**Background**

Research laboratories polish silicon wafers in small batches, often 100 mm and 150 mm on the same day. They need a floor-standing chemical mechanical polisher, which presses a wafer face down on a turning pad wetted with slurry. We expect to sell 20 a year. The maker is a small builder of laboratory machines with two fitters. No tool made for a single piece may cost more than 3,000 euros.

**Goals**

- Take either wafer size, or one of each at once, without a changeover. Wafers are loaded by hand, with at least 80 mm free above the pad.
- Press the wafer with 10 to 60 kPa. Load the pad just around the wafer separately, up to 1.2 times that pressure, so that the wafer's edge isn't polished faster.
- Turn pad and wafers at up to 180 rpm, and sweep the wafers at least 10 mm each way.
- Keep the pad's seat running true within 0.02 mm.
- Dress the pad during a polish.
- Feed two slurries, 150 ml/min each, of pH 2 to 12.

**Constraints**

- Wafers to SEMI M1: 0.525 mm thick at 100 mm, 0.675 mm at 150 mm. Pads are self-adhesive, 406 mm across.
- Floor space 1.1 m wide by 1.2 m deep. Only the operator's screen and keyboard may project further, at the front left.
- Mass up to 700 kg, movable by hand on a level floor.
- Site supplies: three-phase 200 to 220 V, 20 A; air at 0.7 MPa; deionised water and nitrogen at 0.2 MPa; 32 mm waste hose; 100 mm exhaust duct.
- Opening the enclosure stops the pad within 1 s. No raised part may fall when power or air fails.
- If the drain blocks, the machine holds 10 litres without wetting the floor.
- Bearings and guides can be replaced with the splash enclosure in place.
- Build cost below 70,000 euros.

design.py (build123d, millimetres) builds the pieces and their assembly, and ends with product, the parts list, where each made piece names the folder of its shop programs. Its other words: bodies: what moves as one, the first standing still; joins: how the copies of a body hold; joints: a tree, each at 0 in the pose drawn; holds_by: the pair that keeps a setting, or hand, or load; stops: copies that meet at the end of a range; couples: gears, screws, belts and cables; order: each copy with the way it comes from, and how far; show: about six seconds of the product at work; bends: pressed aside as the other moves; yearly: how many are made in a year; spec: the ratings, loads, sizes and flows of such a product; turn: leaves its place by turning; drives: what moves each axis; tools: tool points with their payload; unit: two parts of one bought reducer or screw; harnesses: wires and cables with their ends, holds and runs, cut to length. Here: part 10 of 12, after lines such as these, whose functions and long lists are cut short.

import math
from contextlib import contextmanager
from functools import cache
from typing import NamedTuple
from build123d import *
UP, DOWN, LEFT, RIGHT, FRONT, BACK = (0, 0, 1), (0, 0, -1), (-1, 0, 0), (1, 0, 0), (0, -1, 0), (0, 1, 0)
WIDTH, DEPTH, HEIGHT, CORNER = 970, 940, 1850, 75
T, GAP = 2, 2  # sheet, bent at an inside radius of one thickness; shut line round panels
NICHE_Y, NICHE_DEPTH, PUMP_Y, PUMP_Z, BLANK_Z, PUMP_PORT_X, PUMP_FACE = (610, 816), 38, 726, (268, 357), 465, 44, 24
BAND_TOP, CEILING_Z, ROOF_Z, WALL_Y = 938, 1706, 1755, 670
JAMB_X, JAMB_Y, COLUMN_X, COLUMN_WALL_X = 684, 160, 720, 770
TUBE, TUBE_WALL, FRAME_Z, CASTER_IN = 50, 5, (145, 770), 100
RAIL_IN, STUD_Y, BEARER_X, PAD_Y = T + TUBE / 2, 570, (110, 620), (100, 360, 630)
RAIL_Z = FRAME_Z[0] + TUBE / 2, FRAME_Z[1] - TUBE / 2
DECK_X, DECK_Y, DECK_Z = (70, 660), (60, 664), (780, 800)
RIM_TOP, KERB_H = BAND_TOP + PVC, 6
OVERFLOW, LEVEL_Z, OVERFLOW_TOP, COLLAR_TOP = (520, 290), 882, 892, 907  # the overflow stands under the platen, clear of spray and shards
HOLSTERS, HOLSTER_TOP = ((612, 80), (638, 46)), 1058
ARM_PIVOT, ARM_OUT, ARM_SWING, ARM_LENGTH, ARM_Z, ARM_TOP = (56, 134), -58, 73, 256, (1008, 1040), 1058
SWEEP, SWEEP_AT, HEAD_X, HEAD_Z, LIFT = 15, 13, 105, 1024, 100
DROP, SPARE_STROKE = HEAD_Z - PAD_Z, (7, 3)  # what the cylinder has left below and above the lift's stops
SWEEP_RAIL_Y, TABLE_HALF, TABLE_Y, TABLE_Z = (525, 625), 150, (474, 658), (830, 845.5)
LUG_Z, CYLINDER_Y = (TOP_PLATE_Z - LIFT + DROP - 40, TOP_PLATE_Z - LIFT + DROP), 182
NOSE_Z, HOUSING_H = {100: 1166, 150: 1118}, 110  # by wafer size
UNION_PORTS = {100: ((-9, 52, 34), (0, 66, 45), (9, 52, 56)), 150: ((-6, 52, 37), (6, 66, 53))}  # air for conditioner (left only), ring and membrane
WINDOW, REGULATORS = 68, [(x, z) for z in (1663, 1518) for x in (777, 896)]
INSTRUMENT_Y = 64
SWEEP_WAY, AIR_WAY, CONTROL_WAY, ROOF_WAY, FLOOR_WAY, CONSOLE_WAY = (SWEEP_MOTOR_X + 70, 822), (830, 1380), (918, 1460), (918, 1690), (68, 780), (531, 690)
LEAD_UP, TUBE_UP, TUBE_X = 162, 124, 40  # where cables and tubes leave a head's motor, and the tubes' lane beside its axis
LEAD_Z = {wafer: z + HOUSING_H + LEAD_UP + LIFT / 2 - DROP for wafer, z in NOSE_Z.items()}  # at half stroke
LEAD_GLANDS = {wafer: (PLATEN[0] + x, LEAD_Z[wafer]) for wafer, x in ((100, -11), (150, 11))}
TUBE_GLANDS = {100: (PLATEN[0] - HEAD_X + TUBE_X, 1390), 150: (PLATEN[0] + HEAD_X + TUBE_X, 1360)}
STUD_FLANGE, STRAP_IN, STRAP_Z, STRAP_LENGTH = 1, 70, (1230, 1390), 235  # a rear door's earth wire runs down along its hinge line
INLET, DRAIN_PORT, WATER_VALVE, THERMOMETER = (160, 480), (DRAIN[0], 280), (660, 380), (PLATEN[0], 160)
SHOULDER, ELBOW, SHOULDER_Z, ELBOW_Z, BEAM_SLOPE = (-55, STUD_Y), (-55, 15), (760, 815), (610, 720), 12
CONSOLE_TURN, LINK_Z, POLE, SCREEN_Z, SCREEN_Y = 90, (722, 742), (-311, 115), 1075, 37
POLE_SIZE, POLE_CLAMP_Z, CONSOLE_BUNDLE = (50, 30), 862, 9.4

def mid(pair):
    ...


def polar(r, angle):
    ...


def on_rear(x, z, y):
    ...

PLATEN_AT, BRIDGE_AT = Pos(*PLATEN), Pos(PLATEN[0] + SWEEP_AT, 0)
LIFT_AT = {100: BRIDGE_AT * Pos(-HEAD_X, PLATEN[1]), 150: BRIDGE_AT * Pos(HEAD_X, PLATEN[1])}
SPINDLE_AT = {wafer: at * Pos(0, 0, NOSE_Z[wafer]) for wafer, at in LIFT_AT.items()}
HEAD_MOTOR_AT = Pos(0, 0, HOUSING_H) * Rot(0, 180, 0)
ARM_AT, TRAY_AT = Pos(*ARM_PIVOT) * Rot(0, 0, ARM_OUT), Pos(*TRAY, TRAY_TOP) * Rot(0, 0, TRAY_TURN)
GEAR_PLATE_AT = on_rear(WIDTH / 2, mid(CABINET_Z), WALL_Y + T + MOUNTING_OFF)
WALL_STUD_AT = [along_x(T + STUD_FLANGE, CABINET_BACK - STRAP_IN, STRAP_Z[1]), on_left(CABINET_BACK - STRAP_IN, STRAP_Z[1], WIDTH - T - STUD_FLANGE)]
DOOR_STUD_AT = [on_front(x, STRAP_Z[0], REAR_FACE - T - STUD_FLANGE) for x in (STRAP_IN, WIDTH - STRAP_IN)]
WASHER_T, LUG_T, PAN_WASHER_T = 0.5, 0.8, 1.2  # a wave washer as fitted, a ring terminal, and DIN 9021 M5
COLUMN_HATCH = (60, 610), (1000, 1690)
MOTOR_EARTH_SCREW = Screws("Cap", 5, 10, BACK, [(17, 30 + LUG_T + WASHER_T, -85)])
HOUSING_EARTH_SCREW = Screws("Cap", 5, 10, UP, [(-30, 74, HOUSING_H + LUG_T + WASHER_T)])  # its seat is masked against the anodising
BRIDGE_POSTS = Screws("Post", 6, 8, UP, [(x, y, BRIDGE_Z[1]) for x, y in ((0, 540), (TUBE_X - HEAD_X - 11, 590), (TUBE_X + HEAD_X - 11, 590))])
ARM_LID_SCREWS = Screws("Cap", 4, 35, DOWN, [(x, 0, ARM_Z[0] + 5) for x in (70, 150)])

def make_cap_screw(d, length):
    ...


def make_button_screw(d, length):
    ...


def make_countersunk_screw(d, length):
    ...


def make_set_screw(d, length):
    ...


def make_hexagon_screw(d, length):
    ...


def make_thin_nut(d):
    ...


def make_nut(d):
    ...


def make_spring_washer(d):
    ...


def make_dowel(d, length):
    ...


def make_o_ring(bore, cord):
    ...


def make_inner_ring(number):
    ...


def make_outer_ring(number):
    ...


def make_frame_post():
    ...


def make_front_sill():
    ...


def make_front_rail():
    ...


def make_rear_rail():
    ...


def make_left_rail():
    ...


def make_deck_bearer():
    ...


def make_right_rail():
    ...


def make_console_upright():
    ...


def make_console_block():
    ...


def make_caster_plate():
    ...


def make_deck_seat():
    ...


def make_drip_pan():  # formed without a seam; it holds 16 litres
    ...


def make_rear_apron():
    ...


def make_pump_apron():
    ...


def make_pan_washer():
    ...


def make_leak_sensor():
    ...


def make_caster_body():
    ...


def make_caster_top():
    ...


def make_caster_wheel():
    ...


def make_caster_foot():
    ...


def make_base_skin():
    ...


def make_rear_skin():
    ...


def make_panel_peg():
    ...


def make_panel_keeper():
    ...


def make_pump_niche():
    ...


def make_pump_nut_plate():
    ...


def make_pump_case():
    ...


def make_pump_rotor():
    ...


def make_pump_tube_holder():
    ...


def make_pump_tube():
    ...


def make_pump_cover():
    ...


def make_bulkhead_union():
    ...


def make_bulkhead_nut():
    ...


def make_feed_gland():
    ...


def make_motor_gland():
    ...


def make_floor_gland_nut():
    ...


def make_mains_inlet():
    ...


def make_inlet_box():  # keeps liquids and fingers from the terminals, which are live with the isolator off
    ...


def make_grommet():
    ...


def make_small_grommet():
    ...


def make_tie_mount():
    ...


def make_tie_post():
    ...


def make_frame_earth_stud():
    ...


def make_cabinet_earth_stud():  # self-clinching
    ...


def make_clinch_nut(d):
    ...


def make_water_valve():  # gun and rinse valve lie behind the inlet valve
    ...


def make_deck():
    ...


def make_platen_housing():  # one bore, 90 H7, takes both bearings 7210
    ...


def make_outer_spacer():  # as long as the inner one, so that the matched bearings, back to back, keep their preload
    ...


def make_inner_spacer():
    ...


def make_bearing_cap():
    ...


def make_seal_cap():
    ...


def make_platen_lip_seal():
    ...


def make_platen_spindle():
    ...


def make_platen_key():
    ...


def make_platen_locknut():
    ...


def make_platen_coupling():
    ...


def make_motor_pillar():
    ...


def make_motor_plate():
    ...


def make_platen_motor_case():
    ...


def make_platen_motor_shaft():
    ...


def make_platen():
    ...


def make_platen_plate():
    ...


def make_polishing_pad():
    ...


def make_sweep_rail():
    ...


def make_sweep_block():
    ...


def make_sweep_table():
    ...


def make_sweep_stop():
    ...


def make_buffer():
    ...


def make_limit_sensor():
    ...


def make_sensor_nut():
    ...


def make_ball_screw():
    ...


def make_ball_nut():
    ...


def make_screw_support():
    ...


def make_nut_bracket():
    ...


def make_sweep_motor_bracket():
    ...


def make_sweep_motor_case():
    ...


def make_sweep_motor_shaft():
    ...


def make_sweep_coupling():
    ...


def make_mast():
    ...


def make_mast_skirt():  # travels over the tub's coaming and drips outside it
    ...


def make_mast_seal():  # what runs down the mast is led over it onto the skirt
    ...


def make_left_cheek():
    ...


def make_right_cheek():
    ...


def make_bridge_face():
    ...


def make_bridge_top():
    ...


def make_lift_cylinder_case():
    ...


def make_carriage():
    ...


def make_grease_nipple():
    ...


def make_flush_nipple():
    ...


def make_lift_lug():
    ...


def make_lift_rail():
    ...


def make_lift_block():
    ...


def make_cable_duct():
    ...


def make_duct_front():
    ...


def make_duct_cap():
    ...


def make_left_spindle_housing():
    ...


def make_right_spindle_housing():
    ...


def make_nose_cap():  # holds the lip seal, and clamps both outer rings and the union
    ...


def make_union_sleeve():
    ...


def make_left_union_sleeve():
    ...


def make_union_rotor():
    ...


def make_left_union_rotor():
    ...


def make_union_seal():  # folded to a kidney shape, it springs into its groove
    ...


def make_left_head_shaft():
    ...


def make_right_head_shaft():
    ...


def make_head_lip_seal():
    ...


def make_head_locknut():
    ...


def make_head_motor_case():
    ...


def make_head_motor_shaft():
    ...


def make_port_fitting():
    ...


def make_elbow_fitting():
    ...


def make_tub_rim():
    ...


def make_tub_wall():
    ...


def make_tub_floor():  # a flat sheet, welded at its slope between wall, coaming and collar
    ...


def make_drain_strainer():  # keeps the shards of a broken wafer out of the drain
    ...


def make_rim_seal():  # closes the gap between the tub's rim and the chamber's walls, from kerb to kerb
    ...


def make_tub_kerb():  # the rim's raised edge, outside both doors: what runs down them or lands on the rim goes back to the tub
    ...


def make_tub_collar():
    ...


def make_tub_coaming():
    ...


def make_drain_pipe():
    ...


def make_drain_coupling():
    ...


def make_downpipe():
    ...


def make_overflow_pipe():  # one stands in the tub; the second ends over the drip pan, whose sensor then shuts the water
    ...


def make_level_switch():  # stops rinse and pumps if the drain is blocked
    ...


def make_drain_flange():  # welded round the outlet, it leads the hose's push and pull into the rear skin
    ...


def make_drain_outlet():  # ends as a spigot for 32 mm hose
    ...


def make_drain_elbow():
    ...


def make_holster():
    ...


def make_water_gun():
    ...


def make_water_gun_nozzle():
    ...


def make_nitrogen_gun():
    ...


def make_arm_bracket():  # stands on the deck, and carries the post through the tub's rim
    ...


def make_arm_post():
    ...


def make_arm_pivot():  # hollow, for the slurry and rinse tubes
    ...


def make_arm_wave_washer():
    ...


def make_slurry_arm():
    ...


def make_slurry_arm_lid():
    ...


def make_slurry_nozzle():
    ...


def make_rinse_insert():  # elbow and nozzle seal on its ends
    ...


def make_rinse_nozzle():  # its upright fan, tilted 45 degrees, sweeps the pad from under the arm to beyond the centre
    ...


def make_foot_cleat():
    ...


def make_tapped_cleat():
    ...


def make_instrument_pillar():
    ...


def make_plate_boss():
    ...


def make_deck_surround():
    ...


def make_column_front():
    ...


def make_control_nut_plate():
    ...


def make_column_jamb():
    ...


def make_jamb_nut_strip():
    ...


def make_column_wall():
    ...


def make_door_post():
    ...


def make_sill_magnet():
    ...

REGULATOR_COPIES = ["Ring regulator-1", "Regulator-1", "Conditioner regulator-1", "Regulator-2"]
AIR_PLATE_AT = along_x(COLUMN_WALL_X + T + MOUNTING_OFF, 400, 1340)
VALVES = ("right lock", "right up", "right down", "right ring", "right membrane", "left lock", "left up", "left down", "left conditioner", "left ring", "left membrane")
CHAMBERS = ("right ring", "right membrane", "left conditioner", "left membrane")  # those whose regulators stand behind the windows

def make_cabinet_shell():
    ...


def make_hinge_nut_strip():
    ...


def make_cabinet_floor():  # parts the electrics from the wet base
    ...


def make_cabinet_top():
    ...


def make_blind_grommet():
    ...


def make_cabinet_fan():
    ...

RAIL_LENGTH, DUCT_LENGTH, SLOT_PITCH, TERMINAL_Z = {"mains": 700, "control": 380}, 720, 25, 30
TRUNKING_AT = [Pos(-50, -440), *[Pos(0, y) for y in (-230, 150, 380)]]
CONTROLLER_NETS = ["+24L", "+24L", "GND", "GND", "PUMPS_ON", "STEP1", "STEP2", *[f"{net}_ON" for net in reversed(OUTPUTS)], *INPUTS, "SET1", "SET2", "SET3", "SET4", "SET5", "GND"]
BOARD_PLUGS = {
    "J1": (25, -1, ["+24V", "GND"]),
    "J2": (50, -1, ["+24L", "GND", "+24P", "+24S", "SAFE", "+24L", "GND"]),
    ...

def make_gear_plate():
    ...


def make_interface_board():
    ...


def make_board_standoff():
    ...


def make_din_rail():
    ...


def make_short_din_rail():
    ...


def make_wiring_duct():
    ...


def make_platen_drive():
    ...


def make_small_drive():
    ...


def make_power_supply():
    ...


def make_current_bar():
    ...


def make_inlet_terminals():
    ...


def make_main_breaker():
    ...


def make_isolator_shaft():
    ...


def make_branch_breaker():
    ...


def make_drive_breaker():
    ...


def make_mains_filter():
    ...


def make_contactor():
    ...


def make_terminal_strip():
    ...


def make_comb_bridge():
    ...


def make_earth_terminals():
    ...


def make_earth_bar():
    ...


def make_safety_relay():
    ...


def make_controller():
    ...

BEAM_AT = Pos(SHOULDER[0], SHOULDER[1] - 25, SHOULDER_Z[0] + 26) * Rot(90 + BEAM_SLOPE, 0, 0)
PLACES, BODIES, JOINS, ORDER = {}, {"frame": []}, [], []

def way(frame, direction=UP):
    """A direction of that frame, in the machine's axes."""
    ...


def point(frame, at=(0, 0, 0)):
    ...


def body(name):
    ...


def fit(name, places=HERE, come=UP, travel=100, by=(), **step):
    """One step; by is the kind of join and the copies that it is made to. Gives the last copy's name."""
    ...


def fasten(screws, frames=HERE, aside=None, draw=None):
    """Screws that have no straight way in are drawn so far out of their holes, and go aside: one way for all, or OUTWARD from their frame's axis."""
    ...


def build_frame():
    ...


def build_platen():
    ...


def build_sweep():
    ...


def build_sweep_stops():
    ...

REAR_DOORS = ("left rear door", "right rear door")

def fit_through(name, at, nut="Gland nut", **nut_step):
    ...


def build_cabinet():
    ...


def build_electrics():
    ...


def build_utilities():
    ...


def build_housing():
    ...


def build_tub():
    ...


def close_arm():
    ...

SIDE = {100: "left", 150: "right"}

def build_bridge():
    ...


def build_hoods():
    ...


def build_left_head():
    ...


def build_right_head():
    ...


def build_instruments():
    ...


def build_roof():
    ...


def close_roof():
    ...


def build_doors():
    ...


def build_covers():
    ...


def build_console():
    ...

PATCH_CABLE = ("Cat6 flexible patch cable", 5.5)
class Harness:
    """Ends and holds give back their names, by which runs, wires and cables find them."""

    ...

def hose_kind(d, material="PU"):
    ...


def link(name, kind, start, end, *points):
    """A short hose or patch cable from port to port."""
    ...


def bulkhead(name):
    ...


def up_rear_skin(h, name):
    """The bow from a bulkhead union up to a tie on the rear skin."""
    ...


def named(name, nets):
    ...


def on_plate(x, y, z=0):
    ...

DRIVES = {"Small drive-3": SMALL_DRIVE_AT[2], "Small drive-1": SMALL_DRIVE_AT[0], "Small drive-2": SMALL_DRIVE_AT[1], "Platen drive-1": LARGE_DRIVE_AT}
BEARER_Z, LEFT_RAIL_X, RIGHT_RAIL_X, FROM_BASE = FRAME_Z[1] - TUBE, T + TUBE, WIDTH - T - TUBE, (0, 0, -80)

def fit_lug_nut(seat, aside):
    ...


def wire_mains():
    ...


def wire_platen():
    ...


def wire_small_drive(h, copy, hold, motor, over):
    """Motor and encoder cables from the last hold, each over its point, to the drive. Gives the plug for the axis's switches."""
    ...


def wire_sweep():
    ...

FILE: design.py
def pipe_liquids():
    def under(bearer, y, d):
        return h.tie(f"Deck bearer-{bearer + 1}", (BEARER_X[bearer], y, BEARER_Z), DOWN, BACK, d, (60, 0, -120))

    with Harness("Slurry and rinse") as h:
        sources = [h.end("Pump case-1", "out"), h.end("Pump case-2", "out"), h.end("Water valve-1", "rinse")]
        nozzles = [h.end(copy, "tube") for copy in ("Slurry nozzle-1", "Slurry nozzle-2", "Elbow fitting-1")]
        gather, fork = under(0, 580, 8.3), h.hold(point(ARM_AT, (165, 11.5, 1030)), way(ARM_AT, RIGHT))
        niche = h.tie("Pump niche-1", (NICHE_DEPTH + T, NICHE_Y[0] + 35, 560), RIGHT, UP, 6.8)
        for source, x, z in zip(sources, (125, 95), PUMP_Z):
            h.run(source, (x, 665, z + 90), niche)
        h.run(niche, gather)
        h.run(sources[2], *[h.tie("Rear rail-2", (x, DEPTH - RAIL_IN, BEARER_Z), DOWN, RIGHT, 4, (0, -100, 0)) for x in (540, 220)], under(0, 820, 4), gather)
        arm = h.hold(point(ARM_AT, (ARM_LID_SCREWS.points[0][0], 11.5, 1031)), way(ARM_AT, RIGHT), tie="Slurry arm-1")
        h.run(gather, under(0, 300, 8.3), (80, 180, 690), h.tie("Left rail-2", (LEFT_RAIL_X, ARM_PIVOT[1], RAIL_Z[1]), RIGHT, UP, 8.3, (0, 70, -80)),
              *[point(ARM_AT, at) for at in ((0, 0, 940), (0, 0, 1020), (22, 5, 1044))], arm, fork)
        for source, nozzle in zip(sources, nozzles):
            h.run(fork, *[point(ARM_AT, (205, -10, 1031))] * (nozzle == nozzles[0]), nozzle)
            h.lead(source, nozzle, *hose_kind(4, "PFA"))
    for k in (1, 2):
        link(f"Slurry supply {k}", hose_kind(8, "PFA"), bulkhead(f"slurry {k}"), (f"Pump case-{k}", "in"))
    link("Water supply", hose_kind(8, "PFA"), bulkhead("water"), ("Water valve-1", "in"), (702, 822, 333))
    bearer, lane = BEARER_X[1] + TUBE / 2, DECK_X[1] + 30
    with Harness("Water hose") as h:  # each gun's hose hangs in a loop in the base, so that the gun reaches over the tub
        (x, y), valve, gun = HOLSTERS[0], h.end("Water valve-1", "gun"), h.end("Water gun-1", "hose")
        h.run(valve, (645, 850, 620), under(1, 680, 8), under(1, 540, 8), under(1, 400, 8),
              (630, 310, 600), (650, 210, 330), (lane, 110, 560), (lane, 100, 740), (x + 10, y, 860), (x, y, RIM_TOP - 10), gun)
        h.lead(valve, gun, *hose_kind(8, "PFA"))
    with Harness("Nitrogen hose") as h:
        (x, y), inlet, gun = HOLSTERS[1], h.end(*bulkhead("nitrogen")), h.end("Nitrogen gun-1", "hose")
        h.run(inlet, *up_rear_skin(h, "nitrogen"), (740, 840, 660), *[h.tie("Deck bearer-2", (bearer, at, RAIL_Z[1]), RIGHT, BACK, 8, FROM_BASE) for at in (660, 460)],
              (720, 350, 600), (770, 230, 330), (lane + 100, 110, 560), (lane + 80, 100, 740), (x + 10, y, 860), (x, y, RIM_TOP - 10), gun)
        h.lead(inlet, gun, *hose_kind(8, "PFA"))


def pipe_air():
    with Harness("Air supply") as h:
        a, b = h.end(*bulkhead("air")), h.end("Filter regulator-1", "in")
        h.run(a, *up_rear_skin(h, "air"), (880, 860, 660), h.tie("Right rail-2", (WIDTH - RAIL_IN, 760, BEARER_Z), DOWN, BACK, 8), (915, 630, 685),
              h.tie("Right rail-2", (RIGHT_RAIL_X, mid(SWEEP_RAIL_Y), RAIL_Z[1]), LEFT, UP, 8), b)
        h.lead(a, b, *hose_kind(8))
    main, head, manifold, ejector = "Main distributor-1", "Head distributor-1", "Valve manifold-1", "Vacuum ejector-1"
    link("Filtered air", hose_kind(6), ("Filter regulator-1", "out"), (main, "in"), (836, 260, 1125))
    for k, over in ((1, (805, 125, 1356)), (3, (868, 140, 1258))):
        link(f"Air to gauge regulator {k}", hose_kind(6), (main, k), (f"Gauge regulator-{k}", "in"), over)
    link("Lift air", hose_kind(6), ("Gauge regulator-1", "out"), ("Dump valve-1", "in"))
    link("Safe lift air", hose_kind(6), ("Dump valve-1", "out"), (manifold, "air"), (832, 308, 1400))
    link("Safe head air", hose_kind(6), ("Dump valve-1", "heads"), ("Gauge regulator-2", "in"))
    link("Head air", hose_kind(6), ("Gauge regulator-2", "out"), (head, "in"), (868, 145, 1440))
    link("Ejector air", hose_kind(6), ("Gauge regulator-3", "out"), (ejector, "air"))
    for k, (side, dry, wet) in enumerate((("right", (), ((84, -50, 80), (102, 60, 62))), ("left", ((-90, -54, 42), (-62, -44, 42)), ((190, 0, 48), (180, 130, 48)))), 1):
        link(f"Dry vacuum {side}", hose_kind(6), (ejector, f"{side} vacuum"), (f"Water trap-{k}", "out"), *[point(AIR_PLATE_AT, at) for at in dry])
        link(f"Wet vacuum {side}", hose_kind(6), (f"Water trap-{k}", "in"), (manifold, f"{side} vacuum"), *[point(AIR_PLATE_AT, at) for at in wet])
    link("Vacuum gauge line", hose_kind(4), (ejector, "gauge"), ("Pressure switch-1", "tube"))  # watches the ejectors' air; the membranes' switches watch each vacuum
    link("Air to regulator 5", hose_kind(4), (head, 5), ("Left ring regulator-1", "in"))
    link("Pressure for left ring", hose_kind(4), ("Left ring regulator-1", "out"), (manifold, "left ring in"), point(AIR_PLATE_AT, (65, 280, 44)))
    for k, ((x, z), chamber) in enumerate(zip(REGULATORS, CHAMBERS), 1):
        link(f"Air to regulator {k}", hose_kind(4), (head, k), (REGULATOR_COPIES[k - 1], "in"), (mid((x - 13, 836)), 115, mid((z - 72, 1589 - 18 * k))))
        link(f"Pressure for {chamber}", hose_kind(4), (REGULATOR_COPIES[k - 1], "out"), (manifold, f"{chamber} in"))
    for k in (2, 3):
        link(f"Membrane gauge line {k - 1}", hose_kind(4), (manifold, f"gauge {k}"), (f"Pressure switch-{k}", "tube"), (860 + 15 * k, 190, 1300))


def earth_spindles():
    """Anodising insulates, so a wire bonds each spindle housing to its motor's earth."""
    for k, (wafer, side) in enumerate(SIDE.items(), 1):
        sets = (MOTOR_EARTH_SCREW, SPINDLE_AT[wafer] * HEAD_MOTOR_AT), (HOUSING_EARTH_SCREW, SPINDLE_AT[wafer])
        seats = [screw.places(frame)[0] * Pos(0, 0, -LUG_T - WASHER_T) for screw, frame in sets]
        with Harness(f"{side.title()} spindle earth") as h:
            motor, housing = h.lug(f"Head motor case-{k}", seats[0], DOWN), h.lug(f"{side.title()} spindle housing-1", seats[1], FRONT)
            h.run(motor, 90, housing)
            h.wires(motor, housing, ["PE"], 2.5, 0)
        with body(f"{side} carriage"):
            for (screw, frame), seat in zip(sets, seats):
                fit("Lock washer M5", seat * Pos(0, 0, LUG_T), way(seat), 10)
                fasten(screw, frame)


def earth_doors():
    for k, (name, wall, door) in enumerate(zip(REAR_DOORS, WALL_STUD_AT, DOOR_STUD_AT), 1):
        with Harness(f"{name.capitalize()} earth") as h:
            a, b = h.lug(f"Door earth stud-{k}", wall, (0, *polar(1, -55))), h.lug(f"Door earth stud-{k + 2}", door, (Vector(way(wall, DOWN)) + UP).normalized())
            h.run(a, STRAP_LENGTH, Vector(point(wall, (0, 0, 20))) + (0, 45, -90), b)
            h.wires(a, b, ["PE"], 2.5, 0)
        fit_lug_nut(wall, (0, 150, 0))


def wire_heads():
    for at in (*LEAD_GLANDS.values(), *TUBE_GLANDS.values()):
        fit_through("Bundle gland", on_rear(*at, WALL_Y + T))
    fittings = (f"Port fitting-{k + 1}" for k in range(len(PLACES["Port fitting"])))
    for k, (wafer, side) in enumerate(SIDE.items(), 1):
        inward, motor_at, lane = (1 if k == 1 else -1), SPINDLE_AT[wafer] * Pos(0, 0, HOUSING_H), point(LIFT_AT[wafer], (TUBE_X, 0, 0))[0]
        with Harness(f"{side.title()} head") as h:
            motor, switches = h.end(f"Head motor case-{k}", "leads"), h.end(f"Lift cylinder case-{k}", f"{SIDE[250 - wafer]} switches")
            post, wall = h.hold(point(BRIDGE_AT, (-11 * inward, BRIDGE_POSTS.points[0][1], LEAD_Z[wafer])), BACK, tie="Tie post-3"), h.gland(LEAD_GLANDS[wafer])
            h.run(motor, 235, post, 160, wall)
            h.run(switches, post)
            inputs = wire_small_drive(h, f"Small drive-{k}", wall, motor, ((-18 * inward, 20, 232), (-6 * inward, 55, 218), (0, 85, 180)))
            h.cable(inputs, switches, named(f"{side} lift", ("24V", "UP", "DOWN")), "0.14 robot", 0.01)
        with Harness(f"{side.title()} head air") as h:
            x, z = TUBE_GLANDS[wafer]
            valves = [h.end("Valve manifold-1", name) for name in VALVES if name.startswith(side)]
            elbows = [h.end(copy, "tube") for copy in (f"Vent elbow-{k}", f"Throttle elbow-{2 * k - 1}", f"Throttle elbow-{2 * k}")]
            ports = [h.end(next(fittings), "tube") for _ in UNION_PORTS[wafer]]
            to_union, bundle = (round(1.2 * 4 * math.sqrt(len(tubes)), 1) for tubes in (ports, valves))
            with body(f"{side} carriage"):
                motor = h.tie(f"Head motor case-{k}", point(motor_at, (30, 10, TUBE_UP)), RIGHT, BACK, to_union)
            with body("bridge"):
                cylinder = h.tie(f"Lift cylinder case-{k}", point(LIFT_AT[wafer], (38.5, CYLINDER_Y, LEAD_Z[wafer] - 28)), RIGHT, BACK, to_union)
            post, fork = h.hold((lane, BRIDGE_POSTS.points[k][1], z), BACK, tie=f"Tie post-{k + 3}"), h.hold(h.spots[valves[2]][0] + (0, 0, -60), UP)
            for port in ports:
                h.run(port, point(motor_at, (30, 42, 62)), point(motor_at, (38, -20, 102)), motor)
            for elbow in elbows:
                h.run(elbow, post)
            wall = h.gland((x, z))
            h.run(motor, 200, cylinder, post, 112, wall)
            h.run(wall, (x + 45, 740, z), *[h.tie("Gear plate-1", (at, GEAR_PLATE_AT.position.Y, z), BACK, RIGHT, bundle) for at in (475, 570, 665, 760) if at > x + 100],
                  (AIR_WAY[0] - 2, WALL_Y, AIR_WAY[1] + 6 * inward), h.tie("Air plate-1", (AIR_PLATE_AT.position.X, 560, z), RIGHT, BACK, bundle), fork, cover="spiral")
            for valve, load in zip(valves, elbows + ports):
                h.run(fork, valve)
                h.lead(valve, load, *hose_kind(4))
    link("Conditioner feed", hose_kind(4, "white PU"), ("Straight fitting-1", "tube"), ("Tee fitting-1", "in"), 90)
    for k in (1, 2, 3):
        link(f"Conditioner link {k}", hose_kind(4, "white PU"), (f"Tee fitting-{k}", "out"), (f"Tee fitting-{k + 1}", "in"))


def wire_controls():
    def on_side(y, z, along, d):
        return h.tie("Column front-1", (WIDTH - T, y, z), LEFT, along, d, (0, mid(COLUMN_HATCH[0]) - y, mid(COLUMN_HATCH[1]) - z))

    with Harness("Column controls") as h:
        inlet, air, buttons, chucks = (h.board(f"J{k}") for k in (1, 4, 5, 9))
        supply, stops, lane = h.end("Power supply-1", "top"), h.end("Safety relay-1", "stop"), 42
        to_column = h.hold(point(GEAR_PLATE_AT * TRUNKING_AT[2], (-DUCT_LENGTH / 2, 0, lane)), RIGHT)
        h.duct(3, *h.spots, lane=lane, cables={air: -1.9, buttons: -1, chucks: -1, stops: -0.1})
        h.wires(supply, inlet, BOARD_PLUGS[inlet][2], 2.5, 10, colour="blue")
        manifold, dump = h.end("Valve manifold-1", "plug"), h.end("Dump valve-1", "coil")
        ejectors = [h.end("Vacuum ejector-1", f"{side} coils") for side in SIDE.values()]
        fork, valves = h.hold((CONTROL_WAY[0], WALL_Y - 10, CONTROL_WAY[1]), BACK), h.tie("Air plate-1", point(AIR_PLATE_AT, (0, -15, 0)), RIGHT, BACK, 7)
        h.run(to_column, (897, 711, CONTROL_WAY[1]), fork, cover="spiral")
        h.run(fork, manifold)
        h.run(fork, valves)
        for k, ejector in enumerate(ejectors):
            h.run(valves, (880, 320 + 15 * k, 1290), (915, 300 + 18 * k, 1235), ejector)
        h.run(valves, (870, 310, 1340), (905, 262, 1385), dump)
        h.from_board(air, "0.25", (manifold, 12, 0.45), (dump, 2, 0.1))
        h.from_board(chucks, "0.25", *[(ejector, 3, 0.05) for ejector in ejectors])
        light, start, mode, reset, stop = (h.end(copy, "terminals") for copy in ("Selector-1", "Push button-1", "Selector-2", "Push button-2", "Emergency stop-1"))
        front = on_side(240, 965, BACK, 13)
        h.run(fork, (935, 620, 1410), on_side(642, 1250, UP, 13), on_side(642, 1080, UP, 13), on_side(520, 965, BACK, 13), on_side(380, 965, BACK, 13), front, cover="spiral")
        for end in (light, start, mode, reset, stop):
            h.run(front, end)
        level = h.end("Level switch-1", "lead")
        h.run(front, (900, 185, 985), (810, 215, 980), h.tie("Column wall-1", (COLUMN_WALL_X + T, 220, BAND_TOP), RIGHT, UP, 4, (300, 0, 130)), (755, 220, LEVEL_Z + 4), level)
        h.from_board(buttons, "0.25", (light, 3, 0.03), (start, 3, 0.03), (mode, 3, 0.03), (reset, 2, 0.02), (level, 3, 0.02))
        h.cable(stops, stop, ["STOP_A1", "STOP_A2", "STOP_B1", "STOP_B2"], "0.25", 0.02)
        h.cable(stops, reset, ["RESET1", "RESET2"], "0.25", 0.02, (5, 3))

    with Harness("Control") as h:
        cabinet, base = h.board("J2"), h.board("J3")
        relay, outputs = (h.end("Safety relay-1", port) for port in ("supply", "contactors"))
        drives, to_base = [h.end(copy, "logic") for copy in reversed(DRIVES)], h.duct_tie(3, 1, 14)
        h.duct(3, *h.spots, lane=18, cables={base: 1})
        h.wires(cabinet, relay, BOARD_PLUGS[cabinet][2][:5], 0.5, 2, colour="blue")
        h.wires(cabinet, drives[0], ["+24L", "GND"], 0.5, 1.4, (6, 1), "blue")
        h.wires(relay, drives[0], ["STO1", "STO2"], 0.5, 0.1, (6, 3), "yellow")
        for a, b in zip(drives, drives[1:]):
            h.wires(a, b, ["+24L", "GND", "STO1", "STO2"], 0.5, 1, colour="blue")

        edge = [h.tie("Gear plate-1", on_plate(408, y), BACK, UP, 15) for y in (60, -150, -295, -440)]
        network, coils, coil_tie = h.end("Controller-1", "network"), [h.end(f"Contactor-{k}", "coil") for k in (1, 2)], h.duct_tie(2, 1, 6)
        rail, upright = h.tie("Left rail-2", (LEFT_RAIL_X, FLOOR_WAY[1], BEARER_Z + 16), RIGHT, UP, 14, FROM_BASE), h.tie("Console block-1", (LEFT_RAIL_X, STUD_Y, 670), RIGHT, BACK, CONSOLE_BUNDLE)
        h.run(to_base, on_plate(395, 135, 13), *edge, (*FLOOR_WAY, FRAME_Z[1] + 5), rail, cover="spiral")
        h.run(network, edge[0])
        h.run(edge[1], coil_tie)
        h.duct(2, coil_tie, *coils, lane=46)
        for k, coil in enumerate(coils):
            h.wires(outputs, coil, named(f"K{k + 1}", ("A1", "A2", "21", "22")), 0.5, 0.2, (4 * k + 1, 1), "blue 600 V")
        pumps, rinse = [h.end(f"Pump case-{k}", "motor") for k in (1, 2)], h.end("Water valve-1", "coil")
        niche = h.tie("Pump niche-1", (NICHE_DEPTH + T, FLOOR_WAY[1], 560), RIGHT, UP, 10)
        h.run(rail, niche)
        for pump, z in zip(pumps, PUMP_Z):
            h.run(niche, (100, 775, 470), (250 - z / 6, 745, z + 45), pump)
        h.run(rail, (110, 830, 640), (225, 900, 530), *[h.tie("Rear skin-1", (x, DEPTH - T, 450), FRONT, RIGHT, 5, (0, -130, 0)) for x in (310, 450)], rinse)
        power, ethernet = h.end("Computer case-1", "supply", fitted_in_place=True), h.end("Computer case-1", "network", fitted_in_place=True)
        with body("console arm"):
            beam = [h.tie("Console cable tray-1", point(BEAM_AT, (0, -28, 110)), way(BEAM_AT, FRONT), way(BEAM_AT), CONSOLE_BUNDLE),
                    h.tie("Console beam-1", point(BEAM_AT, (25, 10, 410)), RIGHT, way(BEAM_AT), CONSOLE_BUNDLE)]
        with body("console"):
            on_link = h.tie("Console link-1", (ELBOW[0] - 130, ELBOW[1] + 10, LINK_Z[1]), UP, RIGHT, CONSOLE_BUNDLE)
        on_pole = h.hold((POLE[0], POLE[1] + (POLE_SIZE[1] + CONSOLE_BUNDLE) / 2, POLE_CLAMP_Z), UP, by="Pole cable clamp-1")
        h.run(rail, (62, 700, 660), upright)
        h.run(upright, 280, (40, CONSOLE_WAY[0] - 5, 685), (0, *CONSOLE_WAY), (-50, 540, 680), beam[0], point(BEAM_AT, (12, -38, 260)), point(BEAM_AT, (36, -25, 330)), beam[1],
              285, (ELBOW[0] + 10, ELBOW[1] + 25, LINK_Z[1] + 22), on_link, cover="grey braid")
        h.run(on_link, (POLE[0] + 55, POLE[1] - 25, LINK_Z[1] + 10), (POLE[0] + 20, POLE[1] + 26, LINK_Z[1] + 45), on_pole, cover="grey braid")
        for end in (power, ethernet):
            h.run(on_pole, (POLE[0] + 34, POLE[1] + 14, POLE_CLAMP_Z + 62), end)
        h.from_board(base, "0.5", (pumps[0], 4, 1.2), (pumps[1], 4, 1.2), (rinse, 2, 0.2), (power, 2, 1.7))
        h.lead(network, ethernet, *PATCH_CABLE)

    with Harness("Instruments and roof") as h:
        regulators, gauges, roof = (h.board(f"J{k}") for k in (6, 7, 8))
        doors, fan, to_column = h.end("Safety relay-1", "doors"), h.end("Cabinet fan-1", "supply"), h.duct_tie(4, -1, 21.5)
        h.duct(4, *h.spots, lane=20, cables=dict.fromkeys((regulators, gauges, roof, fan), -1))
        top = on_side(400, 1725, BACK, 21.5)
        plate = [h.tie("Instrument plate-1", (942, INSTRUMENT_Y + T, z), BACK, UP, d) for z, d in ((1660, 15), (1520, 13), (1260, 11))]
        wall = h.hold((ROOF_WAY[0], WALL_Y, ROOF_WAY[1]), BACK)
        h.run(to_column, (895, 708, ROOF_WAY[1]), wall)
        h.run(wall, on_side(560, 1725, BACK, 21.5), top, (945, 140, 1722), *plate, cover="spiral")
        plugs = [h.end(copy, "plug") for copy in REGULATOR_COPIES]
        for k, (plug, (x, z)) in enumerate(zip(plugs, REGULATORS)):
            h.run(plate[k // 2], (mid((x, 942)), 135, z - 60), plug)
        plugs.append(h.end("Left ring regulator-1", "plug"))
        h.run(top, (950, 335, 1690), (948, 315, 1645), plugs[-1])
        switches, meter = [h.end(f"Pressure switch-{k}", "lead") for k in (1, 2, 3)], h.end("Meter-1", "supply")
        for end in (*switches, meter):
            h.run(plate[2], h.spots[end][0] + (25, 35, 12), end)
        h.from_board(regulators, "0.25", *[(plug, 3, 0.13) for plug in plugs])
        h.from_board(gauges, "0.25", *[(switch, 3, 0.04) for switch in switches], (meter, 4, 0.2))
        tower, lamps, locks = h.end("Tower base-1", "plug"), [h.end(f"Downlight-{k}", "lead") for k in (1, 2)], [h.end(f"Door switch-{k}", "lead") for k in (1, 2)]
        soffit = h.tie("Roof soffit-1", (800, 200, ROOF_Z + T), UP, RIGHT, 11)
        ceiling = [h.tie("Ceiling-1", (x, 200, CEILING_Z + T), UP, RIGHT, 10) for x in (600, 260)]
        h.run(top, (880, 260, 1750), soffit, *ceiling, cover="spiral")
        h.run(top, (885, 250, 1765), (895, 110, 1785), tower)
        h.run(soffit, lamps[1])
        for end in (lamps[0], *locks):
            h.run(ceiling[1], end)
        h.from_board(roof, "0.25", (tower, 4, 0.13), (lamps[0], 2, 0.25), (lamps[1], 2, 0.25), (fan, 2, 0.17))
        for k, lock in enumerate(locks):
            h.cable(doors, lock, named(f"door{k + 1}", ("A1", "A2", "B1", "B2")), "0.14", 0.02, (4 * k + 1, 1))
        thermometer, reading = h.end("Pad thermometer-1", "lead"), h.end("Meter-1", "sensor")
        h.run(ceiling[0], (THERMOMETER[0] + 40, THERMOMETER[1] + 10, 1778), thermometer)
        h.run(plate[2], (870, 105, 1205), reading)
        h.cable(thermometer, reading, ["TC+", "TC-"], "0.14 thermocouple", 0)

    with Harness("Controller signals") as h:
        a, b = h.board("J10"), h.end("Controller-1", "signals")
        h.run(a, on_plate(-110, 285, 165), on_plate(130, 268, 190), b)
        h.cable(a, b, CONTROLLER_NETS, "0.14 screened", 0.25)
    source, x = ("Controller-1", "bus"), None
    for k, (copy, at) in enumerate(DRIVES.items(), 1):
        link(f"Field bus {k}", PATCH_CABLE, source, (copy, "bus in"), *([on_plate(mid((x, at.position.X)), 32, 105)] if x else []))
        source, x = (copy, "bus out"), at.position.X


for build in (build_frame, build_platen, build_sweep, build_cabinet, build_housing, build_electrics, build_utilities, wire_mains, wire_platen, wire_sweep,
              build_sweep_stops, build_tub, pipe_liquids, close_arm, build_bridge, build_left_head, build_right_head, build_instruments, pipe_air, earth_spindles,
              wire_heads, build_hoods, build_roof, build_console, wire_controls, close_roof, build_covers, earth_doors, build_doors):
    build()


def hinge(name, on, at, axis=UP, moves=None, **words):
    return {"name": name, "type": "hinge", "on": on, "moves": moves or name, "at": list(at), "axis": list(axis), **words}


def slide(name, on, moves, at, axis, ends, **words):
    return {"name": name, "type": "slide", "on": on, "moves": moves, "at": list(at), "axis": list(axis), "range": list(ends), **words}


def drive(joint, case, output, rated, peak, speed, brake=False):
    return {"joint": joint, "by": [case, output], "rated": rated, "peak": peak, "speed": speed, "brake": brake}


def stop(joint, at, *between):
    return {"joint": joint, "at": at, "between": list(between)}


HEAD_LOAD, PAD_FRICTION = 1210 + 790, 0.5  # newtons: 700 g/cm2 on a 150 mm wafer, and 1.2 times that pressure on its ring
LEFT_HEAD_LOAD = 540 + 270 + 190  # the same pressures on a 100 mm wafer and its ring, and the conditioner
SWEEP_RANGE, LIFT_RANGE = (-SWEEP - SWEEP_AT, SWEEP - SWEEP_AT), (-DROP, LIFT - DROP)

if __name__ == "__main__":
    assembly = Compound(children=[
        *[at * make_frame_post() for at in PLACES["Frame post"]],  # Frame post
        *[at * make_left_rail() for at in PLACES["Left rail"]],  # Left rail
        *[at * make_console_upright() for at in PLACES["Console upright"]],  # Console upright
        *[at * make_console_block() for at in PLACES["Console block"]],  # Console block
        *[at * make_front_sill() for at in PLACES["Front sill"]],  # Front sill
        *[at * make_front_rail() for at in PLACES["Front rail"]],  # Front rail
        *[at * make_rear_rail() for at in PLACES["Rear rail"]],  # Rear rail
        *[at * make_right_rail() for at in PLACES["Right rail"]],  # Right rail
        *[at * make_deck_bearer() for at in PLACES["Deck bearer"]],  # Deck bearer
        *[at * make_deck_seat() for at in PLACES["Deck seat"]],  # Deck seat
        *[at * make_frame_earth_stud() for at in PLACES["Frame earth stud"]],  # Frame earth stud
        *[at * make_caster_plate() for at in PLACES["Caster plate"]],  # Caster plate
        *[at * make_panel_peg() for at in PLACES["Panel peg"]],  # Panel peg

        *[at * make_panel_keeper() for at in PLACES["Panel keeper"]],  # Panel keeper
        *[at * make_base_skin() for at in PLACES["Base skin"]],  # Base skin
        *[at * make_pump_niche() for at in PLACES["Pump niche"]],  # Pump niche
        *[at * make_pump_nut_plate() for at in PLACES["Pump nut plate"]],  # Pump nut plate
        *[at * make_caster_top() for at in PLACES["Caster top"]],  # Caster top
        *[at * make_caster_body() for at in PLACES["Caster body"]],  # Caster body
        *[at * make_caster_wheel() for at in PLACES["Caster wheel"]],  # Caster wheel
        *[at * make_caster_foot() for at in PLACES["Caster foot"]],  # Caster foot
        *[at * make_hexagon_screw(8, 16) for at in PLACES["Hexagon screw M8x16"]],  # Hexagon screw M8x16
        *[at * make_drip_pan() for at in PLACES["Drip pan"]],  # Drip pan
        *[at * make_pan_washer() for at in PLACES["Pan washer"]],  # Pan washer
        *[at * make_cap_screw(5, 10) for at in PLACES["Cap screw M5x10"]],  # Cap screw M5x10
        *[at * make_leak_sensor() for at in PLACES["Leak sensor"]],  # Leak sensor
        *[at * make_deck() for at in PLACES["Deck"]],  # Deck
        *[at * make_cap_screw(8, 20) for at in PLACES["Cap screw M8x20"]],  # Cap screw M8x20
        *[at * make_platen_housing() for at in PLACES["Platen housing"]],  # Platen housing
        *[at * make_bearing_cap() for at in PLACES["Bearing cap"]],  # Bearing cap
        *[at * make_cap_screw(5, 20) for at in PLACES["Cap screw M5x20"]],  # Cap screw M5x20
        *[at * make_outer_ring(7210) for at in PLACES["Outer ring 7210"]],  # Outer ring 7210
        *[at * make_inner_ring(7210) for at in PLACES["Inner ring 7210"]],  # Inner ring 7210
        *[at * make_outer_spacer() for at in PLACES["Outer spacer"]],  # Outer spacer
        *[at * make_inner_spacer() for at in PLACES["Inner spacer"]],  # Inner spacer
        *[at * make_seal_cap() for at in PLACES["Seal cap"]],  # Seal cap
        *[at * make_cap_screw(5, 16) for at in PLACES["Cap screw M5x16"]],  # Cap screw M5x16
        *[at * make_platen_lip_seal() for at in PLACES["Platen lip seal"]],  # Platen lip seal
        *[at * make_platen_spindle() for at in PLACES["Platen spindle"]],  # Platen spindle
        *[at * make_platen_locknut() for at in PLACES["Platen locknut"]],  # Platen locknut
        *[at * make_platen_key() for at in PLACES["Platen key"]],  # Platen key
        *[at * make_cap_screw(8, 30) for at in PLACES["Cap screw M8x30"]],  # Cap screw M8x30
        *[at * make_motor_pillar() for at in PLACES["Motor pillar"]],  # Motor pillar
        *[at * make_cap_screw(10, 35) for at in PLACES["Cap screw M10x35"]],  # Cap screw M10x35
        *[at * make_platen_coupling() for at in PLACES["Platen coupling"]],  # Platen coupling
        *[at * make_motor_plate() for at in PLACES["Motor plate"]],  # Motor plate
        *[at * make_platen_motor_case() for at in PLACES["Platen motor case"]],  # Platen motor case
        *[at * make_platen_motor_shaft() for at in PLACES["Platen motor shaft"]],  # Platen motor shaft
        *[at * make_dowel(6, 20) for at in PLACES["Dowel 6x20"]],  # Dowel 6x20
        *[at * make_sweep_rail() for at in PLACES["Sweep rail"]],  # Sweep rail
        *[at * make_cap_screw(6, 30) for at in PLACES["Cap screw M6x30"]],  # Cap screw M6x30
        *[at * make_sweep_block() for at in PLACES["Sweep block"]],  # Sweep block
        *[at * make_limit_sensor() for at in PLACES["Limit sensor"]],  # Limit sensor
        *[at * make_sensor_nut() for at in PLACES["Sensor nut"]],  # Sensor nut
        *[at * make_sweep_table() for at in PLACES["Sweep table"]],  # Sweep table
        *[at * make_dowel(8, 24) for at in PLACES["Dowel 8x24"]],  # Dowel 8x24
        *[at * make_mast() for at in PLACES["Mast"]],  # Mast
        *[at * make_cap_screw(8, 25) for at in PLACES["Cap screw M8x25"]],  # Cap screw M8x25
        *[at * make_ball_screw() for at in PLACES["Ball screw"]],  # Ball screw
        *[at * make_ball_nut() for at in PLACES["Ball nut"]],  # Ball nut
        *[at * make_screw_support() for at in PLACES["Screw support"]],  # Screw support
        *[at * make_nut_bracket() for at in PLACES["Nut bracket"]],  # Nut bracket
        *[at * make_sweep_motor_bracket() for at in PLACES["Sweep motor bracket"]],  # Sweep motor bracket
        *[at * make_sweep_motor_case() for at in PLACES["Sweep motor case"]],  # Sweep motor case
        *[at * make_sweep_motor_shaft() for at in PLACES["Sweep motor shaft"]],  # Sweep motor shaft
        *[at * make_cap_screw(4, 12) for at in PLACES["Cap screw M4x12"]],  # Cap screw M4x12
        *[at * make_sweep_coupling() for at in PLACES["Sweep coupling"]],  # Sweep coupling
        *[at * make_cap_screw(6, 20) for at in PLACES["Cap screw M6x20"]],  # Cap screw M6x20
        *[at * make_cabinet_shell() for at in PLACES["Cabinet shell"]],  # Cabinet shell
        *[at * make_plate_boss() for at in PLACES["Plate boss"]],  # Plate boss
        *[at * make_hinge_nut_strip() for at in PLACES["Hinge nut strip"]],  # Hinge nut strip
        *[at * make_frame_earth_stud() for at in PLACES["Door earth stud"]],  # Door earth stud
        *[at * make_cabinet_floor() for at in PLACES["Cabinet floor"]],  # Cabinet floor
        *[at * make_clinch_nut(5) for at in PLACES["Clinch nut"]],  # Clinch nut
        *[at * make_cabinet_earth_stud() for at in PLACES["Cabinet earth stud"]],  # Cabinet earth stud
        *[at * make_cabinet_top() for at in PLACES["Cabinet top"]],  # Cabinet top
        *[at * make_grommet() for at in PLACES["Grommet"]],  # Grommet
        *[at * make_small_grommet() for at in PLACES["Small grommet"]],  # Small grommet
        *[at * make_feed_gland() for at in PLACES["Feed gland"]],  # Feed gland
        *[at * make_floor_gland_nut() for at in PLACES["Floor gland nut"]],  # Floor gland nut
        *[at * make_motor_gland() for at in PLACES["Motor gland"]],  # Motor gland
        *[at * make_blind_grommet() for at in PLACES["Blind grommet"]],  # Blind grommet
        *[at * make_deck_surround() for at in PLACES["Deck surround"]],  # Deck surround
        *[at * make_clinch_nut(4) for at in PLACES["Small clinch nut"]],  # Small clinch nut
        *[at * make_foot_cleat() for at in PLACES["Foot cleat"]],  # Foot cleat
        *[at * make_tapped_cleat() for at in PLACES["Tapped cleat"]],  # Tapped cleat
        *[at * make_column_front() for at in PLACES["Column front"]],  # Column front
        *[at * make_control_nut_plate() for at in PLACES["Control nut plate"]],  # Control nut plate
        *[at * make_instrument_pillar() for at in PLACES["Instrument pillar"]],  # Instrument pillar
        *[at * make_column_jamb() for at in PLACES["Column jamb"]],  # Column jamb
        *[at * make_jamb_nut_strip() for at in PLACES["Jamb nut strip"]],  # Jamb nut strip
        *[at * make_column_wall() for at in PLACES["Column wall"]],  # Column wall
        *[at * make_door_post() for at in PLACES["Door post"]],  # Door post
        *[at * make_button_screw(5, 10) for at in PLACES["Button screw M5x10"]],  # Button screw M5x10
        *[at * make_cabinet_fan() for at in PLACES["Cabinet fan"]],  # Cabinet fan
        *[at * make_button_screw(4, 12) for at in PLACES["Button screw M4x12"]],  # Button screw M4x12
        *[at * make_gear_plate() for at in PLACES["Gear plate"]],  # Gear plate
        *[at * make_din_rail() for at in PLACES["DIN rail"]],  # DIN rail
        *[at * make_button_screw(4, 8) for at in PLACES["Button screw M4x8"]],  # Button screw M4x8
        *[at * make_inlet_terminals() for at in PLACES["Inlet terminals"]],  # Inlet terminals
        *[at * make_current_bar() for at in PLACES["Inlet current bar"]],  # Inlet current bar
        *[at * make_main_breaker() for at in PLACES["Main breaker"]],  # Main breaker
        *[at * make_mains_filter() for at in PLACES["Mains filter"]],  # Mains filter
        *[at * make_contactor() for at in PLACES["Contactor"]],  # Contactor
        *[at * make_drive_breaker() for at in PLACES["Drive breaker"]],  # Drive breaker
        *[at * make_branch_breaker() for at in PLACES["Branch breaker"]],  # Branch breaker
        *[at * make_terminal_strip() for at in PLACES["Terminal strip"]],  # Terminal strip
        *[at * make_current_bar() for at in PLACES["Strip current bar"]],  # Strip current bar
        *[at * make_comb_bridge() for at in PLACES["Comb bridge"]],  # Comb bridge
        *[at * make_earth_terminals() for at in PLACES["Earth terminals"]],  # Earth terminals
        *[at * make_earth_bar() for at in PLACES["Earth bar"]],  # Earth bar
        *[at * make_short_din_rail() for at in PLACES["Short DIN rail"]],  # Short DIN rail
        *[at * make_safety_relay() for at in PLACES["Safety relay"]],  # Safety relay
        *[at * make_controller() for at in PLACES["Controller"]],  # Controller
        *[at * make_isolator_shaft() for at in PLACES["Isolator shaft"]],  # Isolator shaft
        *[at * make_set_screw(5, 16) for at in PLACES["Set screw M5x16"]],  # Set screw M5x16
        *[at * make_wiring_duct() for at in PLACES["Wiring duct"]],  # Wiring duct
        *[at * make_platen_drive() for at in PLACES["Platen drive"]],  # Platen drive
        *[at * make_small_drive() for at in PLACES["Small drive"]],  # Small drive
        *[at * make_power_supply() for at in PLACES["Power supply"]],  # Power supply
        *[at * make_tie_post() for at in PLACES["Tie post"]],  # Tie post
        *[at * make_thin_nut(6) for at in PLACES["Thin nut M6"]],  # Thin nut M6
        *[at * make_board_standoff() for at in PLACES["Board standoff"]],  # Board standoff
        *[at * make_interface_board() for at in PLACES["Interface board"]],  # Interface board
        *[at * make_button_screw(3, 8) for at in PLACES["Button screw M3x8"]],  # Button screw M3x8
        *[at * make_cap_screw(6, 12) for at in PLACES["Cap screw M6x12"]],  # Cap screw M6x12
        *[at * make_pump_case() for at in PLACES["Pump case"]],  # Pump case
        *[at * make_pump_rotor() for at in PLACES["Pump rotor"]],  # Pump rotor
        *[at * make_pump_tube_holder() for at in PLACES["Pump tube holder"]],  # Pump tube holder
        *[at * make_pump_tube() for at in PLACES["Pump tube"]],  # Pump tube
        *[at * make_pump_cover() for at in PLACES["Pump cover"]],  # Pump cover
        *[at * make_button_screw(4, 30) for at in PLACES["Button screw M4x30"]],  # Button screw M4x30
        *[at * make_pump_apron() for at in PLACES["Pump apron"]],  # Pump apron
        *[at * make_rear_skin() for at in PLACES["Rear skin"]],  # Rear skin
        *[at * make_bulkhead_union() for at in PLACES["Bulkhead union"]],  # Bulkhead union
        *[at * make_bulkhead_nut() for at in PLACES["Bulkhead nut"]],  # Bulkhead nut
        *[at * make_rear_apron() for at in PLACES["Rear apron"]],  # Rear apron
        *[at * make_drain_flange() for at in PLACES["Drain flange"]],  # Drain flange
        *[at * make_water_valve() for at in PLACES["Water valve"]],  # Water valve
        *[at * make_cap_screw(4, 8) for at in PLACES["Cap screw M4x8"]],  # Cap screw M4x8
        *[at * make_mains_inlet() for at in PLACES["Mains inlet"]],  # Mains inlet
        *[at * make_spring_washer(5) for at in PLACES["Lock washer M5"]],  # Lock washer M5
        *[at * make_nut(5) for at in PLACES["Nut M5"]],  # Nut M5
        *[at * make_inlet_box() for at in PLACES["Inlet box"]],  # Inlet box
        *[at * make_cap_screw(4, 20) for at in PLACES["Cap screw M4x20"]],  # Cap screw M4x20
        *[at * make_tie_mount() for at in PLACES["Tie mount"]],  # Tie mount
        *[at * make_sweep_stop() for at in PLACES["Sweep stop"]],  # Sweep stop
        *[at * make_buffer() for at in PLACES["Buffer"]],  # Buffer
        *[at * make_tub_floor() for at in PLACES["Tub floor"]],  # Tub floor
        *[at * make_tub_collar() for at in PLACES["Tub collar"]],  # Tub collar
        *[at * make_tub_coaming() for at in PLACES["Tub coaming"]],  # Tub coaming
        *[at * make_drain_pipe() for at in PLACES["Drain pipe"]],  # Drain pipe
        *[at * make_overflow_pipe() for at in PLACES["Overflow pipe"]],  # Overflow pipe
        *[at * make_tub_wall() for at in PLACES["Tub wall"]],  # Tub wall
        *[at * make_level_switch() for at in PLACES["Level switch"]],  # Level switch
        *[at * make_tub_rim() for at in PLACES["Tub rim"]],  # Tub rim
        *[at * make_tub_kerb() for at in PLACES["Tub kerb"]],  # Tub kerb
        *[at * make_holster() for at in PLACES["Holster"]],  # Holster
        *[at * make_sill_magnet() for at in PLACES["Sill magnet"]],  # Sill magnet
        *[at * make_arm_post() for at in PLACES["Arm post"]],  # Arm post
        *[at * make_arm_bracket() for at in PLACES["Arm bracket"]],  # Arm bracket
        *[at * make_cap_screw(5, 25) for at in PLACES["Cap screw M5x25"]],  # Cap screw M5x25
        *[at * make_rim_seal() for at in PLACES["Rim seal"]],  # Rim seal
        *[at * make_drain_strainer() for at in PLACES["Drain strainer"]],  # Drain strainer
        *[at * make_mast_skirt() for at in PLACES["Mast skirt"]],  # Mast skirt
        *[at * make_mast_seal() for at in PLACES["Mast seal"]],  # Mast seal
        *[at * make_downpipe() for at in PLACES["Downpipe"]],  # Downpipe
        *[at * make_drain_elbow() for at in PLACES["Drain elbow"]],  # Drain elbow
        *[at * make_drain_coupling() for at in PLACES["Drain coupling"]],  # Drain coupling
        *[at * make_drain_outlet() for at in PLACES["Drain outlet"]],  # Drain outlet
        *[at * make_platen() for at in PLACES["Platen"]],  # Platen
        *[at * make_dowel(8, 16) for at in PLACES["Dowel 8x16"]],  # Dowel 8x16
        *[at * make_platen_plate() for at in PLACES["Platen plate"]],  # Platen plate
        *[at * make_polishing_pad() for at in PLACES["Polishing pad"]],  # Polishing pad
        *[at * make_slurry_arm() for at in PLACES["Slurry arm"]],  # Slurry arm
        *[at * make_arm_wave_washer() for at in PLACES["Arm wave washer"]],  # Arm wave washer
        *[at * make_arm_pivot() for at in PLACES["Arm pivot"]],  # Arm pivot
        *[at * make_slurry_nozzle() for at in PLACES["Slurry nozzle"]],  # Slurry nozzle
        *[at * make_rinse_insert() for at in PLACES["Rinse insert"]],  # Rinse insert
        *[at * make_rinse_nozzle() for at in PLACES["Rinse nozzle"]],  # Rinse nozzle
        *[at * make_elbow_fitting() for at in PLACES["Elbow fitting"]],  # Elbow fitting
        *[at * make_water_gun() for at in PLACES["Water gun"]],  # Water gun
        *[at * make_water_gun_nozzle() for at in PLACES["Water gun nozzle"]],  # Water gun nozzle
        *[at * make_nitrogen_gun() for at in PLACES["Nitrogen gun"]],  # Nitrogen gun
        *[at * make_slurry_arm_lid() for at in PLACES["Slurry arm lid"]],  # Slurry arm lid
        *[at * make_cap_screw(4, 35) for at in PLACES["Cap screw M4x35"]],  # Cap screw M4x35
        *[at * make_left_cheek() for at in PLACES["Left cheek"]],  # Left cheek
        *[at * make_cap_screw(8, 40) for at in PLACES["Cap screw M8x40"]],  # Cap screw M8x40
        *[at * make_right_cheek() for at in PLACES["Right cheek"]],  # Right cheek
        *[at * make_cable_duct() for at in PLACES["Cable duct"]],  # Cable duct
        *[at * make_cap_screw(5, 40) for at in PLACES["Cap screw M5x40"]],  # Cap screw M5x40
        *[at * make_duct_front() for at in PLACES["Duct front"]],  # Duct front
        *[at * make_duct_cap() for at in PLACES["Duct cap"]],  # Duct cap
        *[at * make_bridge_face() for at in PLACES["Bridge face"]],  # Bridge face
        *[at * make_cap_screw(6, 25) for at in PLACES["Cap screw M6x25"]],  # Cap screw M6x25
        *[at * make_thin_nut(10) for at in PLACES["Thin nut M10"]],  # Thin nut M10
        *[at * make_hexagon_screw(10, 25) for at in PLACES["Hexagon screw M10x25"]],  # Hexagon screw M10x25
        *[at * make_lift_rail() for at in PLACES["Lift rail"]],  # Lift rail
        *[at * make_carriage() for at in PLACES["Carriage"]],  # Carriage
        *[at * make_lift_block() for at in PLACES["Lift block"]],  # Lift block
        *[at * make_grease_nipple() for at in PLACES["Grease nipple"]],  # Grease nipple
        *[at * make_flush_nipple() for at in PLACES["Flush nipple"]],  # Flush nipple
        *[at * make_lift_lug() for at in PLACES["Lift lug"]],  # Lift lug
        *[at * make_left_spindle_housing() for at in PLACES["Left spindle housing"]],  # Left spindle housing
        *[at * make_set_screw(6, 10) for at in PLACES["Set screw M6x10"]],  # Set screw M6x10
        *[at * make_left_head_shaft() for at in PLACES["Left head shaft"]],  # Left head shaft
        *[at * make_nose_cap() for at in PLACES["Nose cap"]],  # Nose cap
        *[at * make_head_lip_seal() for at in PLACES["Head lip seal"]],  # Head lip seal
        *[at * make_outer_ring(7006) for at in PLACES["Outer ring 7006"]],  # Outer ring 7006
        *[at * make_inner_ring(7006) for at in PLACES["Inner ring 7006"]],  # Inner ring 7006
        *[at * make_o_ring(27.5, 1.5) for at in PLACES["O-ring 27.5x1.5"]],  # O-ring 27.5x1.5
        *[at * make_left_union_sleeve() for at in PLACES["Left union sleeve"]],  # Left union sleeve
        *[at * make_o_ring(52, 2) for at in PLACES["O-ring 52x2"]],  # O-ring 52x2
        *[at * make_o_ring(40.94, 2.62) for at in PLACES["O-ring 40.94x2.62"]],  # O-ring 40.94x2.62
        *[at * make_union_seal() for at in PLACES["Union seal"]],  # Union seal
        *[at * make_left_union_rotor() for at in PLACES["Left union rotor"]],  # Left union rotor
        *[at * make_head_locknut() for at in PLACES["Head locknut"]],  # Head locknut
        *[at * make_countersunk_screw(4, 16) for at in PLACES["Countersunk screw M4x16"]],  # Countersunk screw M4x16
        *[at * make_head_motor_case() for at in PLACES["Head motor case"]],  # Head motor case
        *[at * make_head_motor_shaft() for at in PLACES["Head motor shaft"]],  # Head motor shaft
        *[at * make_port_fitting() for at in PLACES["Port fitting"]],  # Port fitting
        *[at * make_carriage() for at in PLACES["Black carriage"]],  # Black carriage
        *[at * make_right_spindle_housing() for at in PLACES["Right spindle housing"]],  # Right spindle housing
        *[at * make_right_head_shaft() for at in PLACES["Right head shaft"]],  # Right head shaft
        *[at * make_nose_cap() for at in PLACES["Black nose cap"]],  # Black nose cap
        *[at * make_union_sleeve() for at in PLACES["Union sleeve"]],  # Union sleeve
        *[at * make_union_rotor() for at in PLACES["Union rotor"]],  # Union rotor
        *[at * make_bridge_top() for at in PLACES["Bridge top"]],  # Bridge top
        *[at * make_lift_cylinder_case() for at in PLACES["Lift cylinder case"]],  # Lift cylinder case
